**Product**
An open cassette that stores and carries film frames, each with a 150 mm wafer on dicing tape, between mounter, saw, cleaner and die bonder.

**Who needs it**
Dicing and assembly lines. Operators in gloves carry it full, and machines load and unload it frame by frame.

**Must fit**
- Steel film frames: 212 mm across flats, 228 mm across the rounds, 194 mm bore, 1.2 mm thick. Plastic frames of the same outline, 2.5 mm thick.
- Side guides 213 to 214.5 mm apart.
- Machine elevator with a flat platform, stepping 4.76 mm. Its start height is set on the machine.
- A gripper that draws frames out at one end. A seated frame is flush with that end within 0.5 mm.

**Targets**
- 25 frames, each level side to side within 0.3 mm.
- Accepts a steel frame arriving 1 mm too high or too low.
- At most 235 mm long, 245 mm wide and 165 mm high, as it stands in a machine or stack.
- Empty mass at most 1.4 kg. A frame with wafer weighs up to 160 g.
- Lifts three times its full weight without lasting bend.
- Stacks three high, full, without sliding off.
- Frames stay in when it is carried tilted or tipped mouth down. The operator can secure and release a full load with one finger, under 12 N, with no loose pieces.
- Only the frame may be touched, never wafer or tape.

**Environment**
- Clean-room air, 0 to 80 °C.
- Deionised water, neutral detergent and alcohol wipes. Water must drain. No grease or paint.

**Volume and supply**
- 6,000 a year.
- We have a general machine shop with turning, milling, sheet-metal work and assembly. Regular suppliers cover castings, mouldings, extrusions, stampings, springs, surface treatment and standard fasteners.

The designer's answer:

**What the frames fix**

Twenty-five frames at 160 g make 4.0 kg, or 39 N. If the empty rack comes out near 1.2 kg, the full one weighs 5.2 kg, or 51 N, and the lifting case is 153 N, which I round up to 156 N. The bottom cassette of a stack carries its own frames and two full cassettes: 39 + 2 × 51 = 141 N.

The guides have a 1.5 mm window, 213 to 214.5 mm. A one-piece polypropylene rack is tempting, but it grows about 0.1 mm per metre per degree: 214 × 80 × 0.0001 = 1.7 mm from cold to hot. That is more than the whole window before any moulding tolerance. Aluminium moves 0.4 mm, so I build in 6063-T6, anodised black.

The layout is two ribbed side plates joined by cross-members, open at both ends and underneath so that water drains from between the frames. Milling the slots from solid would mean 50 cuts of 212 mm, over 10 m of slotting per cassette. The slots run straight from end to end, so I extrude them. One die serves both plates, and milling makes them left and right.

A slot is 3.2 mm wide, which passes the 2.5 mm plastic frame and leaves ribs of 1.56 mm. It is 5 mm deep, with rib tips 204 mm apart and floors 214 mm apart. A frame pushed fully to one side still has 3 mm on the opposite rib, and the ribs stay outside the 194 mm bore.

The plate is 9 mm thick, so 4 mm of web stands behind the slots. Two millimetres more on both plates would add 325 g and break the mass limit. One millimetre less would leave only 0.5 mm behind the retainer's groove, described below.

At the mouth I chamfer the rib noses by 4.5 mm and widen each slot to 4 mm. The rim first touches a rib where that chamfer ends, so the full width runs that far and then narrows to 3.2 mm. A steel frame is caught 1.4 mm off centre.

**Stopping and holding 25 frames**

A wall behind the frames would stop them but close the rear to rinse water. I stop them on their round shoulders instead, with a bevelled strip in each plate. Each strip is 8 × 9 mm and lies in a groove milled 5.5 mm deep across the ribs. Its 30° bevel lies along the 228 mm rim where they meet, and the two bevels centre the frame. The seated frame is then flush with both ends of the 212 mm plates. The strips are separate so that worn ones can be changed.

For the mouth, a drop-in bar is a loose piece, and a full-width gate needs room in front of the machine. I choose a tall C of 1.8 mm stainless spring wire, hinged in the top and bottom edges of one plate. It parks in a 2.5 mm deep groove on the outer face and swings 312.5° round the front edge, to stand before the frames' front shoulders.

The arm length has little freedom. The hinge is 137.8 mm from the frames' centre, so a 22.5 mm arm passes the rims with 137.8 − 22.5 − 0.9 − 114 = 0.4 mm to spare. It stops about 10° past that nearest point, so a frame sliding forward pushes the wire onto its stop. The stops are the two sides of a wedge left standing under the plate. Beside each side is a notch with a 30° ramp, which the lower arm springs into by 0.3 mm. The free wire is cambered and overbent on a CNC bender so that, fitted, it grips with about 10 N.

The groove leaves 1.5 mm of web behind the slots over a 4 mm strip. I accept that, because the parked wire then stays inside the plate's outer face.

**Lifting without losing the stacking face**

A fixed arch with room for fingers would stand at least 35 mm above the 142 mm body and exceed 165 mm. Folding handles need a recess, so the top cross-member is an extruded channel, 86 mm wide and 8.5 mm high, flanges up. Two U-shaped handles, 6 mm thick, lie in it with their eyes 0.25 mm below the flange tops. Raised, the two grips meet over the middle for one hand.

Each handle takes 78 N. The plates hang 86.5 mm outboard of the handle rods, so the channel sees 78 × 86.5 = 6,750 N·mm. Through the rod holes its section modulus is about 120 mm³, giving 55 MPa against a yield of 170 MPa for 6063-T6. With a handle slid to one end of its play, a 2.4 mm rod sees 36.7 N × 7.5 mm = 275 N·mm, or about 200 MPa. Hard-drawn stainless 301 wire yields above 1,000 MPa.

The plates close the channel's ends, so a plain floor would hold about 100 ml of rinse water. I mill four slots through it, each 40 × 10 mm, two inside the folded handles and two beyond them. Surface tension along a slot's 91 mm edge carries 91 × 0.072 = 6.6 mN, but the water filling the slot weighs 7.4 mN, so it falls through. A gloved fingertip is too wide to follow it to the top wafer. At the inner slots the channel sees 78 × 72 = 5,620 N·mm on about 150 mm³, or 37 MPa, less than at the rods.

The handles are PA6-GF30, injection moulded and pocketed on both faces to a 1.4 mm web, with one degree of draft from the middle plane. Both faces are alike, so the same moulding is turned over for the other side. The grip sees 78 × 66.5 / 8 = 650 N·mm, about 20 MPa; moist PA6-GF30 stands over 50 MPa even at 80 °C.

An M3 thread needs a 2.5 mm drill, and a 2.4 mm rod passes the same hole. So I drill through the rear flange and 3 mm into the front one, tap the rear, and trap the rod with a set screw. A handle can then be replaced by undoing one screw.

For stacking, a 3 mm turned stainless 303 pin is pressed into the top of each plate and stands 3.5 mm proud. Underneath are one round socket and one slotted across the width, so an error in pin spacing doesn't jam the stack.

Two sawn flats, 14 × 4 mm, tie the plates at the bottom. Their ends sit in pockets 1 mm deep, so one screw at each end is enough: the bar can't turn.

**Bought pieces and assembly**

I buy eight M2 × 12 cap screws for the cross-members, four M2 × 12 countersunk screws for the stop bars, and two M3 × 2 set screws with locking patches, a very short length that I must confirm with the supplier. All heads sit below the outer faces.

1. Lay the handles in the channel, push the rods in from the rear and nip the set screws.
2. Press a pin into each plate and screw in its stop bar from outside.
3. Join one plate to the channel and bottom bars, then add the other.
4. Square the rack on a flat plate with gauge frames in the top and bottom slots, and tighten.
5. Spring the retainer into its holes.

**Against the brief**

- Capacity and pitch: met, 25 slots at 4.76 mm, 3.2 mm wide for both frame types.
- Guides: nominally 213.9 mm at 0 °C and 214.3 mm at 80 °C. The 0.2 mm left when hot must cover the slots' depth and the plates' flatness, so to be tested on the first lengths. If it doesn't, the channel and bottom bars must be cut shorter.
- Level within 0.3 mm: to be tested. Screw holes and pockets have play, so it rests on the squaring step.
- Flush within 0.5 mm: nominally exact, with ±0.15 mm from the stop bars' groove play. The bevels also magnify width errors: if both bars sit 0.1 mm too far out, a frame goes 0.17 mm deeper. At 80 °C the rack outgrows a steel frame, which sits another 0.25 mm deep. Together that is 0.57 mm, a miss, so the groove play must shrink before release. To be confirmed with gauge frames.
- Frame 1 mm off height: 1.4 mm is available. The other 0.4 mm must cover pitch errors adding up over the extrusion, so to be tested on the first lengths.
- Size: met, 212 × 222 × 145.5 mm over the pins, within 235 × 245 × 165. While it swings, the retainer reaches 19 mm beyond the side.
- Mass: met, about 1.2 kg of the 1.4 allowed: 0.97 in the plates, 0.23 in the other aluminium and 0.02 in the rest.
- Lifting: met by the stresses above; each of the four top screws carries 39 N, about 19 MPa across its core. The 60.5 mm between handle legs takes three gloved fingers, not a whole hand.
- Stacking: met. The pins engage 3.5 mm and the handles fold below the face.
- One-finger retention: to be tested. I estimate 2 to 9.5 N, depending on friction. The largest frames leave only about 0.1 mm as the wire passes, and the hinge has 0.3 mm of play, so it may brush them by 0.2 mm: the arm must be shortened by more than that.
- Tipping: to be tested. Mouth down and full, I estimate 1,100 MPa in the wire against a yield near 1,350, with frames coming 13 to 20 mm forward but staying in. It is a guard against tilting, not against a drop.
- Contact: met for the wafer. The ribs reach to 101 mm from the frame's centre, so tape cut wider than 202 mm across would touch them; to be checked with the tape in use.
- Cleaning: nothing is painted or greased, and the materials stand the listed liquids, though alkali would strip the anodising. Draining is missed in the handles: folded, their upper pockets fill, and the water must be tipped or blown out. The pockets have room only for drain holes of about 2.5 mm. Such a hole can hold up 12 mm of water, and pocket and web together are 3.7 mm deep. A handle that sheds water, yet has no thick section to sink in the mould, has to be worked out and tried with rinse water; the model doesn't have it yet. The hinge's upper hole, blind and 8.5 mm deep, also traps water and needs an outlet that isn't drawn. The channel drains through its floor slots, but how much water stays on the flat floor between them and under the handles is to be tested.
- Clean-room air: not shown. Particles shed where the wire rubs its notches and the frames their slots have to be counted.
- Supply: the shop and its suppliers cover every process. Milling time for 12,000 plates a year has yet to be worked out.

One weakness lies outside the targets: anodising insulates, so the ribs don't reliably earth a frame. Whether the line needs that earth path has to be asked of the buyer; if so, the ribs need a conductive finish.

design.py (build123d, millimetres) builds the pieces and their assembly, and ends with product, the parts list, where each made piece names the folder of its shop programs. Its other words: bodies: what moves as one, the first standing still; joins: how the copies of a body hold; joints: a tree, each at 0 in the pose drawn; holds_by: the pair that keeps a setting, or hand, or load; flexible: thin and springy; stops: copies that meet at the end of a range; order: each copy with the way it comes from, and how far; show: about six seconds of the product at work; bends: pressed aside as the other moves; carries: the load of its use; yearly: how many are made in a year; spec: the ratings, loads, sizes and flows of such a product; turn: leaves its place by turning.

FILE: design.py
"""Wafer frame cassette for 25 film frames of 150 mm wafers. The mouth is toward -x."""
from math import asin, degrees, radians, sin, sqrt, tan

from build123d import *


LENGTH, WIDTH, HEIGHT = 212, 222, 142
DIE_R = 0.4  # corners of the extruded sections

# Side plates. Frame slots for film frame 150: 212 across flats, 228 outside, 1.2 thick
PLATE_T, CORNER_R = 9, 1.5
INSIDE, PLATE_Y = WIDTH - 2 * PLATE_T, (WIDTH - PLATE_T) / 2
FRONT = -LENGTH / 2
SLOTS, PITCH, SLOT_W, FIRST_SLOT, SLOT_SPAN = 25, 4.76, 3.2, 11.4, 214
SLOT_DEPTH = (SLOT_SPAN - INSIDE) / 2
SLOT_Z = [FIRST_SLOT + i * PITCH for i in range(SLOTS)]
FRAME_R = 114  # pushed home, a frame is centred at x = 0: flush with both ends, and clear of the wire's swing
# The rim first meets a rib where the front edge's chamfer ends: the mouth keeps its width so far, then narrows
LEAD_IN, MOUTH_W, MOUTH_L = 4.5, 4, 9.5
MOUTH = [(0, MOUTH_W / 2), (LEAD_IN, MOUTH_W / 2), (MOUTH_L, SLOT_W / 2)]

# Top channel: its milled length sets the span of the slots
CHANNEL_W, CHANNEL_H, FLANGE_T, FLOOR_T = 86, 8.5, 4.5, 2
CHANNEL_Z = HEIGHT - CHANNEL_H
FLANGE_X = [side * (CHANNEL_W - FLANGE_T) / 2 for side in (-1, 1)]
FLANGE_SCREW_Z = 5
DRAIN_L, DRAIN_W, DRAIN_Y = 40, 10, (-80, -35, 35, 80)  # too wide for water to hang in, too narrow for a finger

# Bottom bars and stop bars, let into the plates
BAR_W, BAR_T, BAR_X, BAR_Z = 14, 4, (-12, 90), 4
BAR_POCKET = 1  # depth
BAR_L = INSIDE + 2 * BAR_POCKET
STOP_W, STOP_T, STOP_L, STOP_X, STOP_Z = 8, 9, 126, 59, 66
STOP_HOLES = (-55, 55)
STOP_GROOVE_DEPTH, STOP_GROOVE_TOP = 5.5, 137
STOP_Y = INSIDE / 2 + STOP_GROOVE_DEPTH - STOP_T
BEVEL_ANGLE = 30  # the frame's rim seats on a bevel that lies along it
BEVEL_W = sqrt(FRAME_R**2 - STOP_Y**2) - (STOP_X - STOP_W / 2)
SEAT_PLAY = 0.3

# M2 screws: ISO 4762 in channel and bottom bars, ISO 10642 in the stop bars
SCREW_D, SCREW_CORE, SCREW_CLEAR = 2, 1.6, 2.4
SCREW_L, THREAD_DEPTH, CORE_DEPTH = 12, 7, 8.5
CBORE_D, CBORE_DEPTH, CSINK_D = 4.4, 2.2, 4.7
CAP_D, CAP_H, CAP_CHAMFER, FLAT_HEAD_D = 3.8, 2, 0.15, 2.24 * SCREW_D
CAP_KEY, FLAT_KEY, SET_KEY, KEY_DEPTH = 1.5, 1.3, 1.5, 1
BODY_SCREWS = [(x, CHANNEL_Z + FLANGE_SCREW_Z) for x in FLANGE_X] + [(x, BAR_Z) for x in BAR_X]
STOP_SCREWS = [(STOP_X, STOP_Z + z) for z in STOP_HOLES]

PIN_D, PIN_PROUD = 3, 3.5
PIN_TIGHT, PIN_SEAT, PIN_LEAD, PIN_LEAD_ANGLE = 0.03, 7, 1, 20
PIN_PILOT, PIN_REAMED = 2.8, 6.5
SOCKET_D, SOCKET_L, SOCKET_DEPTH = 3.2, 5, 4.5  # one round and one slotted socket underneath

# Wire retainer: it swings from a groove outside, round the front edge, to stand before the frames
WIRE_D, WIRE_R, ARM = 1.8, 2.7, 22.5
PIVOT_X, STEP_X, STEP_LOW, STEP_HIGH = -87.5, -63, 3, 137
GROOVE_W, GROOVE_DEPTH, GROOVE_FLARE = 4, 2.5, 3
PARKED = 7.5
SHUT = 40  # 10 degrees past the nearest approach to the rims, so that the frames push it against its stop
SWING = 360 - PARKED - SHUT
# A wedge under the plate stops the lower arm parked and shut, and the ramp of a notch holds it there
WEDGE_Z, DETENT, RAMP, NOTCH_R = 1, 0.3, 30, 0.75  # the notches are shallow enough for a finger, so the arm stands out of them
NOTCHES = [(-PARKED, -1), (SHUT, 1)]  # the arm's angle, and the side of it that the ramp lies on
NOTCH_W = WIRE_D / 2 * (1 + 1 / sin(radians(RAMP)))
ARM_LOW, ARM_HIGH = STEP_LOW + DETENT - WIRE_D / 2, 141
# The pivot holes end short of the slots, and let the tips tilt without binding
PIVOT_D, PIVOT_LOW, PIVOT_HIGH, PIVOT_CSINK, TIP_PLAY = 2.4, 6, 8.5, 6.4, 0.5
TIP_HIGH = STEP_HIGH - PIVOT_HIGH  # stands on the floor of its hole and draws the lower arm into its notch
TIP_LOW = STEP_LOW + PIVOT_LOW - TIP_PLAY
# The free wire is bent further, at each end of the run and along it; fitted, it stands straight and grips with 10 N
OVERBEND, CAMBER = 1.5, 15

# Handles: the front leg is the longer, so the grip slopes
HANDLE_W, HANDLE_T, REACH, GRIP_SLOPE = 72.5, 6, 41.5, 4.7
LEG_W, GRIP_W, OUTER_R, INNER_R = 6, 6.5, 8, 2
WALL, POCKET_DEPTH, GRIP_RIB_X, LEG_RIB_Y, DRAFT = 1.2, 2.3, 11.5, 23, 1
POCKET_START, POCKET_CORNER_R, POCKET_FLOOR_R = 1.5, 0.5, 0.4
EYE_D, EYE_GAP = 2.6, 0.25
REST = degrees(asin(EYE_GAP / (REACH + (HANDLE_W / 2 - OUTER_R) * tan(radians(GRIP_SLOPE)))))
END_PLAY = (CHANNEL_W - HANDLE_W) / 2 - FLANGE_T

# Handle rods: an ISO 4026 M3 set screw in the rear flange holds each against the floor of a blind hole in the front one
ROD_D, ROD_HOLE, ROD_Y = 2.4, 2.5, 15.5
ROD_Z = FLOOR_T + EYE_GAP + HANDLE_T / 2
SET_D, SET_L, SET_THREAD, SET_POINT = 3, 2, 2.75, 0.35
ROD_SEAT, ROD_CHAMFER = 3, 0.2
ROD_L = CHANNEL_W - FLANGE_T + ROD_SEAT - SET_L
ROD_X = CHANNEL_W / 2 - SET_L - ROD_L / 2
SET_SCREWS, ROD_SEATS = [[Location((x, y, ROD_Z), (0, 90, 0)) for y in (-ROD_Y, ROD_Y)] for x in (CHANNEL_W / 2, FLANGE_T - CHANNEL_W / 2)]
FOLD = 180 + REST - degrees(asin(HANDLE_T / (2 * ROD_Y)))  # one handle lands on the other's eyes
CARRY = 106  # both raised, the grips come together

PLATE_SECTION = [(0, HEIGHT), (-PLATE_T, HEIGHT), (-PLATE_T, 0), (0, 0)] + [
    (y, z + side * SLOT_W / 2) for z in SLOT_Z for y, side in ((0, -1), (-SLOT_DEPTH, -1), (-SLOT_DEPTH, 1), (0, 1))]
FLANGE = [(CHANNEL_W / 2, 0), (CHANNEL_W / 2, CHANNEL_H), (CHANNEL_W / 2 - FLANGE_T, CHANNEL_H), (CHANNEL_W / 2 - FLANGE_T, FLOOR_T)]
CHANNEL_SECTION = FLANGE + [(-x, z) for x, z in reversed(FLANGE)]
STOP_SECTION = [(STOP_W / 2, 0), (STOP_W / 2, STOP_T), (-STOP_W / 2, STOP_T),
                (-STOP_W / 2, BEVEL_W * tan(radians(BEVEL_ANGLE))), (BEVEL_W - STOP_W / 2, 0)]
OUTER_FACE = Plane.XZ.offset(PLATE_T)
ABOVE = (Align.CENTER, Align.CENTER, Align.MIN)
BELOW = (Align.CENTER, Align.CENTER, Align.MAX)


def side_plate():
    """What both plates share. The rib tips lie at y = 0, the outer face toward -y."""
    with BuildPart() as plate:
        with BuildSketch(Plane.YZ) as section:
            Polygon(*PLATE_SECTION, align=None)
            fillet(section.vertices(), DIE_R)
        extrude(amount=LENGTH / 2, both=True)
        with BuildSketch(Plane.XZ):
            RectangleRounded(LENGTH, HEIGHT, CORNER_R, align=(Align.CENTER, Align.MIN))
        extrude(amount=PLATE_T, mode=Mode.INTERSECT)
        with BuildSketch():  # the chamfer sets the ribs' noses back
            Polygon((FRONT, 0), (FRONT, -LEAD_IN), (FRONT + LEAD_IN, 0), align=None)
        extrude(amount=HEIGHT, mode=Mode.SUBTRACT)
        with BuildSketch(Plane.XZ):  # the flared mouths lead a frame into its slot
            with Locations([(FRONT, z) for z in SLOT_Z]):
                Polygon(*[(x, -z) for x, z in MOUTH], *reversed(MOUTH), align=None)
        extrude(amount=SLOT_DEPTH, mode=Mode.SUBTRACT)
        with BuildSketch(Plane.XZ):  # the stop bar's groove runs out at the bottom edge
            with Locations((STOP_X, 0)):
                SlotOverall(2 * STOP_GROOVE_TOP, STOP_W + SEAT_PLAY, rotation=90)
        extrude(amount=STOP_GROOVE_DEPTH, mode=Mode.SUBTRACT)
        with BuildSketch(Plane.XZ):  # pockets keep the bottom bars from turning
            with Locations([(x, BAR_Z) for x in BAR_X]):
                SlotCenterToCenter(BAR_W, BAR_T + SEAT_PLAY)
        extrude(amount=BAR_POCKET, mode=Mode.SUBTRACT)
        with Locations(OUTER_FACE):
            with Locations(BODY_SCREWS):
                CounterBoreHole(SCREW_CLEAR / 2, CBORE_D / 2, CBORE_DEPTH)
            with Locations(STOP_SCREWS):
                CounterSinkHole(SCREW_CLEAR / 2, CSINK_D / 2, counter_sink_angle=90)
        with Locations((0, -PLATE_T / 2, HEIGHT)):
            Hole(PIN_PILOT / 2, PIN_SEAT)
            Hole(PIN_D / 2, PIN_REAMED)
    return plate.part


def make_plain_plate():
    # a mirror image with the same six screws
    with BuildPart() as plate:
        add(side_plate())
        mirror(about=Plane.XZ, mode=Mode.REPLACE)
        with Locations((0, PLATE_T / 2, 0)):
            Cylinder(SOCKET_D / 2, SOCKET_DEPTH, align=ABOVE, mode=Mode.SUBTRACT)
    return plate.part


def make_retainer_plate():
    with BuildPart() as plate:
        add(side_plate())
        with BuildSketch(Plane.XZ):  # both edges step back for the wire's arms
            with Locations((FRONT, 0)):
                Rectangle(STEP_X - FRONT, WEDGE_Z, align=Align.MIN)
            with Locations((FRONT, STEP_HIGH)):
                Rectangle(STEP_X - FRONT, HEIGHT - STEP_HIGH, align=Align.MIN)
        extrude(amount=PLATE_T, mode=Mode.SUBTRACT)
        with BuildSketch():  # the lower arm's sweep leaves the wedge standing
            for angle, side in NOTCHES:
                with Locations(Location((PIVOT_X, -PLATE_T / 2), angle)), Locations((0, side * (ARM - WIRE_D) / 2)):
                    Rectangle(2 * ARM, ARM)
        extrude(amount=STEP_LOW, mode=Mode.SUBTRACT)
        fillet(plate.edges().filter_by(Axis.Y).group_by(Axis.X)[0].sort_by(Axis.Z)[0], CORNER_R)
        for angle, side in NOTCHES:
            with BuildSketch(Plane(Location((PIVOT_X, -PLATE_T / 2, ARM_LOW), (0, 0, angle)) * Plane.YZ.location)) as notch:
                wall = -side * WIRE_D / 2
                Polygon((wall, 0), (wall + side * NOTCH_W, 0), (wall, NOTCH_W * tan(radians(RAMP))), align=None)
                fillet(notch.vertices().sort_by(Axis.Y)[-1], NOTCH_R)
            extrude(amount=ARM, mode=Mode.SUBTRACT)
        with BuildSketch(OUTER_FACE):  # parking groove, flared for the wire's bends
            with Locations((STEP_X, 0)):
                Rectangle(GROOVE_W + GROOVE_FLARE, STEP_HIGH, align=(Align.MAX, Align.MIN))
            with Locations((STEP_X - GROOVE_W, STEP_LOW)):
                RectangleRounded(ARM, STEP_HIGH - STEP_LOW, GROOVE_FLARE, align=(Align.MAX, Align.MIN), mode=Mode.SUBTRACT)
        extrude(amount=-GROOVE_DEPTH, mode=Mode.SUBTRACT)
        with Locations((PIVOT_X, -PLATE_T / 2, STEP_HIGH)):
            Hole(PIVOT_D / 2, PIVOT_HIGH)
        with Locations(Location((PIVOT_X, -PLATE_T / 2, 0), (180, 0, 0))):
            CounterSinkHole(PIVOT_D / 2, PIVOT_CSINK / 2 + STEP_LOW, PIVOT_LOW + STEP_LOW, 90)
        with BuildSketch():
            with Locations((0, -PLATE_T / 2)):
                SlotOverall(SOCKET_L, SOCKET_D, rotation=90)
        extrude(amount=SOCKET_DEPTH, mode=Mode.SUBTRACT)
    return plate.part


def end_faces(length):
    """Both ends of a piece that lies along y, looking outward."""
    return [Location((0, side * length / 2, 0), (-side * 90, 0, 0)) for side in (-1, 1)]


def make_top_channel():
    with BuildPart() as channel:
        with BuildSketch(Plane.XZ) as section:
            Polygon(*CHANNEL_SECTION, align=None)
            fillet(section.vertices(), DIE_R)
        extrude(amount=INSIDE / 2, both=True)
        with Locations([(x, 0, FLANGE_SCREW_Z) for x in FLANGE_X]), Locations(end_faces(INSIDE)):
            Hole(SCREW_CORE / 2, CORE_DEPTH)
            Hole(SCREW_D / 2, THREAD_DEPTH)
        with Locations(SET_SCREWS):
            Hole(ROD_HOLE / 2, FLANGE_T)
            Hole(SET_D / 2, SET_THREAD)
        with Locations(ROD_SEATS):
            Hole(ROD_HOLE / 2, ROD_SEAT)
        with BuildSketch():  # the floor drains inside the folded handles and beyond them
            with Locations([(0, y) for y in DRAIN_Y]):
                SlotOverall(DRAIN_L, DRAIN_W)
        extrude(amount=FLOOR_T, mode=Mode.SUBTRACT)
    return channel.part


def make_bottom_bar():
    with BuildPart() as bar:
        Box(BAR_W, BAR_L, BAR_T)
        with Locations(end_faces(BAR_L)):
            Hole(SCREW_CORE / 2, CORE_DEPTH)
            Hole(SCREW_D / 2, THREAD_DEPTH)
    return bar.part


def make_stop_bar():
    """The inner face lies at y = 0, the bevel toward -x."""
    with BuildPart() as bar:
        with BuildSketch() as section:
            Polygon(*STOP_SECTION, align=None)
            fillet(section.vertices(), DIE_R)
        extrude(amount=STOP_L / 2, both=True)
        with Locations(Plane.XZ), Locations([(0, z) for z in STOP_HOLES]):
            Hole(SCREW_D / 2)
    return bar.part


def handle_outline(inset):
    """The U of legs and grip, drawn in from both its edges."""
    with BuildSketch() as outline:
        for half, reach, radius, mode in (
                (HANDLE_W / 2 - inset, REACH - inset, OUTER_R - inset, Mode.ADD),
                (HANDLE_W / 2 - LEG_W + inset, REACH - GRIP_W + inset, INNER_R + inset, Mode.SUBTRACT)):
            rise = half * tan(radians(GRIP_SLOPE))
            Polygon((-half, -HANDLE_T), (half, -HANDLE_T), (half, reach - rise), (-half, reach + rise), align=None, mode=mode)
            fillet(outline.vertices().filter_by(lambda v: v.Y > 0 and abs(abs(v.X) - half) < 0.01), radius)
    return outline.sketch


def make_handle():
    """The eyes lie on the x axis. Both faces are alike, so one moulding serves both sides."""
    outline, pockets = handle_outline(0), handle_outline(WALL)
    with BuildPart() as cores:
        with BuildSketch(Plane.XY.offset(-HANDLE_T / 2)) as cells:
            add(pockets)
            split(bisect_by=Plane.ZX.offset(POCKET_START))
            with Locations((0, LEG_RIB_Y)):
                Rectangle(HANDLE_W, WALL, mode=Mode.SUBTRACT)
            with Locations((-GRIP_RIB_X, REACH), (GRIP_RIB_X, REACH)):
                Rectangle(WALL, REACH, mode=Mode.SUBTRACT)
            blends = cells.edges().filter_by(GeomType.CIRCLE).vertices()
            fillet(cells.vertices() - blends, POCKET_CORNER_R)
        extrude(amount=POCKET_DEPTH, taper=DRAFT)
        fillet(cores.edges().group_by(Axis.Z)[-1], POCKET_FLOOR_R)
        Cylinder(HANDLE_T / 2, HANDLE_W, rotation=(0, 90, 0), mode=Mode.SUBTRACT)
        mirror(about=Plane.XY)
    with BuildPart() as handle:
        extrude(outline, amount=HANDLE_T / 2, taper=DRAFT)
        mirror(about=Plane.XY)
        add(cores.part, mode=Mode.SUBTRACT)
        with BuildSketch(Plane.YZ):  # round eyes
            SlotCenterPoint((REACH, 0), (0, 0), HANDLE_T)
            Circle(EYE_D / 2, mode=Mode.SUBTRACT)
        extrude(amount=HANDLE_W, both=True, mode=Mode.INTERSECT)
    return handle.part


def make_handle_rod():
    with BuildPart() as rod:
        Cylinder(ROD_D / 2, ROD_L, rotation=(0, 90, 0))
        chamfer(rod.edges().filter_by(GeomType.CIRCLE), ROD_CHAMFER)
    return rod.part


def make_retainer():
    """The tips lie on the z axis, the upright run toward +x."""
    with BuildPart() as wire:
        with BuildLine(Plane.XZ):
            FilletPolyline((0, TIP_HIGH), (0, ARM_HIGH), (ARM, ARM_HIGH), (ARM, ARM_LOW), (0, ARM_LOW), (0, TIP_LOW), radius=WIRE_R)
        with BuildSketch(Plane.XY.offset(TIP_HIGH)):
            Circle(WIRE_D / 2)
        sweep()
    return wire.part


def make_stacking_pin():
    radius = (PIN_D + PIN_TIGHT) / 2
    with BuildPart() as pin:
        with BuildSketch(Plane.XZ):
            with BuildLine():
                Polyline((0, PIN_PROUD), (0, -PIN_SEAT), (radius - PIN_LEAD * tan(radians(PIN_LEAD_ANGLE)), -PIN_SEAT),
                         (radius, PIN_LEAD - PIN_SEAT), (radius, PIN_PROUD - radius))
                RadiusArc((0, PIN_PROUD), (radius, PIN_PROUD - radius), radius)
            make_face()
        revolve(axis=Axis.Z)
    return pin.part


def make_cap_screw():
    with BuildPart() as screw:
        Cylinder(CAP_D / 2, CAP_H, align=ABOVE)
        chamfer(screw.edges().sort_by(Axis.Z)[-1], CAP_CHAMFER)
        Cylinder(SCREW_D / 2, SCREW_L, align=BELOW)
        with BuildSketch(Plane.XY.offset(CAP_H)):
            RegularPolygon(CAP_KEY / 2, 6, major_radius=False)
        extrude(amount=-KEY_DEPTH, mode=Mode.SUBTRACT)
    return screw.part


def make_stop_screw():
    with BuildPart() as screw:
        Cone(SCREW_D / 2, FLAT_HEAD_D / 2, (FLAT_HEAD_D - SCREW_D) / 2, align=BELOW)
        Cylinder(SCREW_D / 2, SCREW_L, align=BELOW)
        with BuildSketch():
            RegularPolygon(FLAT_KEY / 2, 6, major_radius=False)
        extrude(amount=-KEY_DEPTH, mode=Mode.SUBTRACT)
    return screw.part


def make_set_screw():
    with BuildPart() as screw:
        Cylinder(SET_D / 2, SET_L, align=BELOW)
        chamfer(screw.edges().sort_by(Axis.Z)[0], SET_POINT)
        with BuildSketch():
            RegularPolygon(SET_KEY / 2, 6, major_radius=False)
        extrude(amount=-KEY_DEPTH, mode=Mode.SUBTRACT)
    return screw.part


if __name__ == "__main__":
    bar, stop, handle, rod, pin = make_bottom_bar(), make_stop_bar(), make_handle(), make_handle_rod(), make_stacking_pin()
    cap_screw, stop_screw, set_screw = make_cap_screw(), make_stop_screw(), make_set_screw()
    assembly = Compound(children=[
        Location((0, -INSIDE / 2, 0)) * make_retainer_plate(),  # Retainer plate-1
        Location((0, INSIDE / 2, 0)) * make_plain_plate(),  # Plain plate-1
        Location((0, 0, CHANNEL_Z)) * make_top_channel(),  # Top channel-1
        *[Location((x, 0, BAR_Z)) * bar for x in BAR_X],  # Bottom bar
        *[Location((STOP_X, side * STOP_Y, STOP_Z), (turn, 0, 0)) * stop for side, turn in ((-1, 180), (1, 0))],  # Stop bar
        *[Location((0, side * PLATE_Y, HEIGHT)) * pin for side in (-1, 1)],  # Stacking pin
        *[Location((ROD_X, y, CHANNEL_Z + ROD_Z)) * rod for y in (-ROD_Y, ROD_Y)],  # Handle rod
        Location((0, -ROD_Y, CHANNEL_Z + ROD_Z), (180 + REST, 0, 0)) * handle,  # Handle-1
        Location((0, ROD_Y, CHANNEL_Z + ROD_Z), (-REST, 0, 0)) * handle,  # Handle-2
        Location((PIVOT_X, -PLATE_Y, 0), (0, 0, -PARKED)) * make_retainer(),  # Retainer-1
        *[Location((x, 0, z)) * seat * cap_screw for seat in end_faces(WIDTH - 2 * CBORE_DEPTH) for x, z in BODY_SCREWS],  # Cap screw
        *[Location((x, 0, z)) * seat * stop_screw for seat in end_faces(WIDTH - CSINK_D + FLAT_HEAD_D) for x, z in STOP_SCREWS],  # Stop screw
        *[Location((0, 0, CHANNEL_Z)) * seat * set_screw for seat in SET_SCREWS],  # Set screw
    ])

ANODISED = {"material": "aluminium 6063-T6", "finish": "#2c2a33 anodised"}
product = {
    "name": "Wafer frame cassette, 6 inch, 25 slots",
    "yearly": 6000,
    "pieces": {
        "Retainer plate": {"folder": "retainer_plate", **ANODISED},
        "Plain plate": {"folder": "plain_plate", **ANODISED},
        "Top channel": {"folder": "top_channel", **ANODISED},
        "Bottom bar": {"folder": "bottom_bar", **ANODISED},
        "Stop bar": {"folder": "stop_bar", **ANODISED},
        "Handle": {"folder": "handle", "material": "PA6-GF30", "finish": "black plastic"},
        "Handle rod": {"folder": "handle_rod", "material": "stainless spring steel 301", "finish": "stainless steel"},
        "Retainer": {"folder": "retainer", "material": "stainless spring steel 301", "finish": "stainless steel", "flexible": True},
        "Stacking pin": {"folder": "stacking_pin", "material": "stainless steel 303", "finish": "stainless steel"},
        "Cap screw": {"bought": f"ISO4762 M{SCREW_D}x{SCREW_L}", "material": "stainless steel 304", "finish": "stainless steel"},
        "Stop screw": {"bought": f"ISO10642 M{SCREW_D}x{SCREW_L}", "material": "stainless steel 304", "finish": "stainless steel"},
        "Set screw": {"bought": f"ISO4026 M{SET_D}x{SET_L} with nylon locking patch", "material": "stainless steel 304", "finish": "stainless steel"},
    },
    "bodies": {"rack": ["Top channel-1"], "retainer": ["Retainer-1"], "near handle": ["Handle-1"], "far handle": ["Handle-2"]},
    "joins": [["Stacking pin-1", "Retainer plate-1", "press"], ["Stacking pin-2", "Plain plate-1", "press"]],
    "joints": [
        {"name": "retainer", "type": "hinge", "on": "rack", "moves": "retainer", "at": [PIVOT_X, -PLATE_Y, STEP_HIGH],
         "axis": [0, 0, -1], "range": [0, SWING], "holds_by": ["Retainer-1", "Retainer plate-1"]},
        {"name": "near handle", "type": "turn-slide", "on": "rack", "moves": "near handle", "at": [0, -ROD_Y, CHANNEL_Z + ROD_Z],
         "axis": [-1, 0, 0], "range": {"turn": [0, FOLD], "slide": [-END_PLAY, END_PLAY]}, "holds_by": "hand"},
        {"name": "far handle", "type": "turn-slide", "on": "rack", "moves": "far handle", "at": [0, ROD_Y, CHANNEL_Z + ROD_Z],
         "axis": [1, 0, 0], "range": {"turn": [0, FOLD], "slide": [-END_PLAY, END_PLAY]}, "holds_by": "hand"},
    ],
    "bends": [["Retainer-1", "Retainer plate-1"]],  # between its notches the lower arm is pressed down
    "stops": [
        {"joint": "retainer", "at": 0, "between": ["Retainer-1", "Retainer plate-1"]},
        {"joint": "retainer", "at": SWING, "between": ["Retainer-1", "Retainer plate-1"]},
        {"joint": "near handle.turn", "at": 0, "between": ["Handle-1", "Top channel-1"]},
        {"joint": "near handle.turn", "at": FOLD, "between": ["Handle-1", "Handle-2"]},
        {"joint": "far handle.turn", "at": 0, "between": ["Handle-2", "Top channel-1"]},
        {"joint": "far handle.turn", "at": FOLD, "between": ["Handle-2", "Handle-1"]},
        *[{"joint": f"{joint}.slide", "at": end, "between": [copy, "Top channel-1"]}
          for joint, copy in (("near handle", "Handle-1"), ("far handle", "Handle-2")) for end in (-END_PLAY, END_PLAY)],
    ],
    "order": [
        {"put": ["Top channel-1"]},
        {"put": ["Handle-1", "Handle-2"], "from": [0, 0, 1], "travel": 20},
        {"put": ["Handle rod-1", "Handle rod-2"], "from": [1, 0, 0], "travel": 95},
        {"put": ["Set screw-1", "Set screw-2"], "from": [1, 0, 0], "travel": 10},
        {"group": "near side", "steps": [
            {"put": ["Retainer plate-1"]},
            {"put": ["Stacking pin-1"], "from": [0, 0, 1], "travel": 15},
            {"put": ["Stop bar-1"], "from": [0, 1, 0], "travel": 20},
            {"put": ["Stop screw-1", "Stop screw-2"], "from": [0, -1, 0], "travel": 20}]},
        {"put": ["@near side"], "from": [0, -1, 0], "travel": 30},
        {"put": ["Cap screw-1", "Cap screw-2"], "from": [0, -1, 0], "travel": 20},
        {"put": ["Bottom bar-1", "Bottom bar-2"], "from": [0, 1, 0], "travel": 20},
        {"put": ["Cap screw-3", "Cap screw-4"], "from": [0, -1, 0], "travel": 20},
        {"group": "far side", "steps": [
            {"put": ["Plain plate-1"]},
            {"put": ["Stacking pin-2"], "from": [0, 0, 1], "travel": 15},
            {"put": ["Stop bar-2"], "from": [0, -1, 0], "travel": 20},
            {"put": ["Stop screw-3", "Stop screw-4"], "from": [0, 1, 0], "travel": 20}]},
        {"put": ["@far side"], "from": [0, 1, 0], "travel": 30},
        {"put": ["Cap screw-5", "Cap screw-6", "Cap screw-7", "Cap screw-8"], "from": [0, 1, 0], "travel": 20},
        {"put": ["Retainer-1"], "from": [0, -1, 0], "travel": 20},  # it is sprung open and its tips drop into their holes
    ],
    "show": [
        {"move": {"retainer": SWING}, "seconds": 2},
        {"move": {"near handle.turn": CARRY, "far handle.turn": CARRY}, "seconds": 1.3},
        {"move": {"near handle.turn": 0, "far handle.turn": 0}, "seconds": 1.2},
        {"move": {"retainer": 0}, "seconds": 1.5},
    ],
    "carries": [{"on": ["Retainer plate-1", "Plain plate-1"], "newtons": 145}],  # its frames and two full cassettes on top
    "spec": {
        "size": [LENGTH, WIDTH, HEIGHT + PIN_PROUD], "grams": 1200, "wafer": 150, "range_c": [0, 80],
        "mates": [["Retainer plate-1", "frame slots 150"], ["Plain plate-1", "frame slots 150"]],
        # three times a full cassette; in use the handles are raised and pulled upward
        "loads": [{"on": "Handle-1", "newtons": 78, "way": [0, -1, 0]}, {"on": "Handle-2", "newtons": 78, "way": [0, 1, 0]}],
    },
}
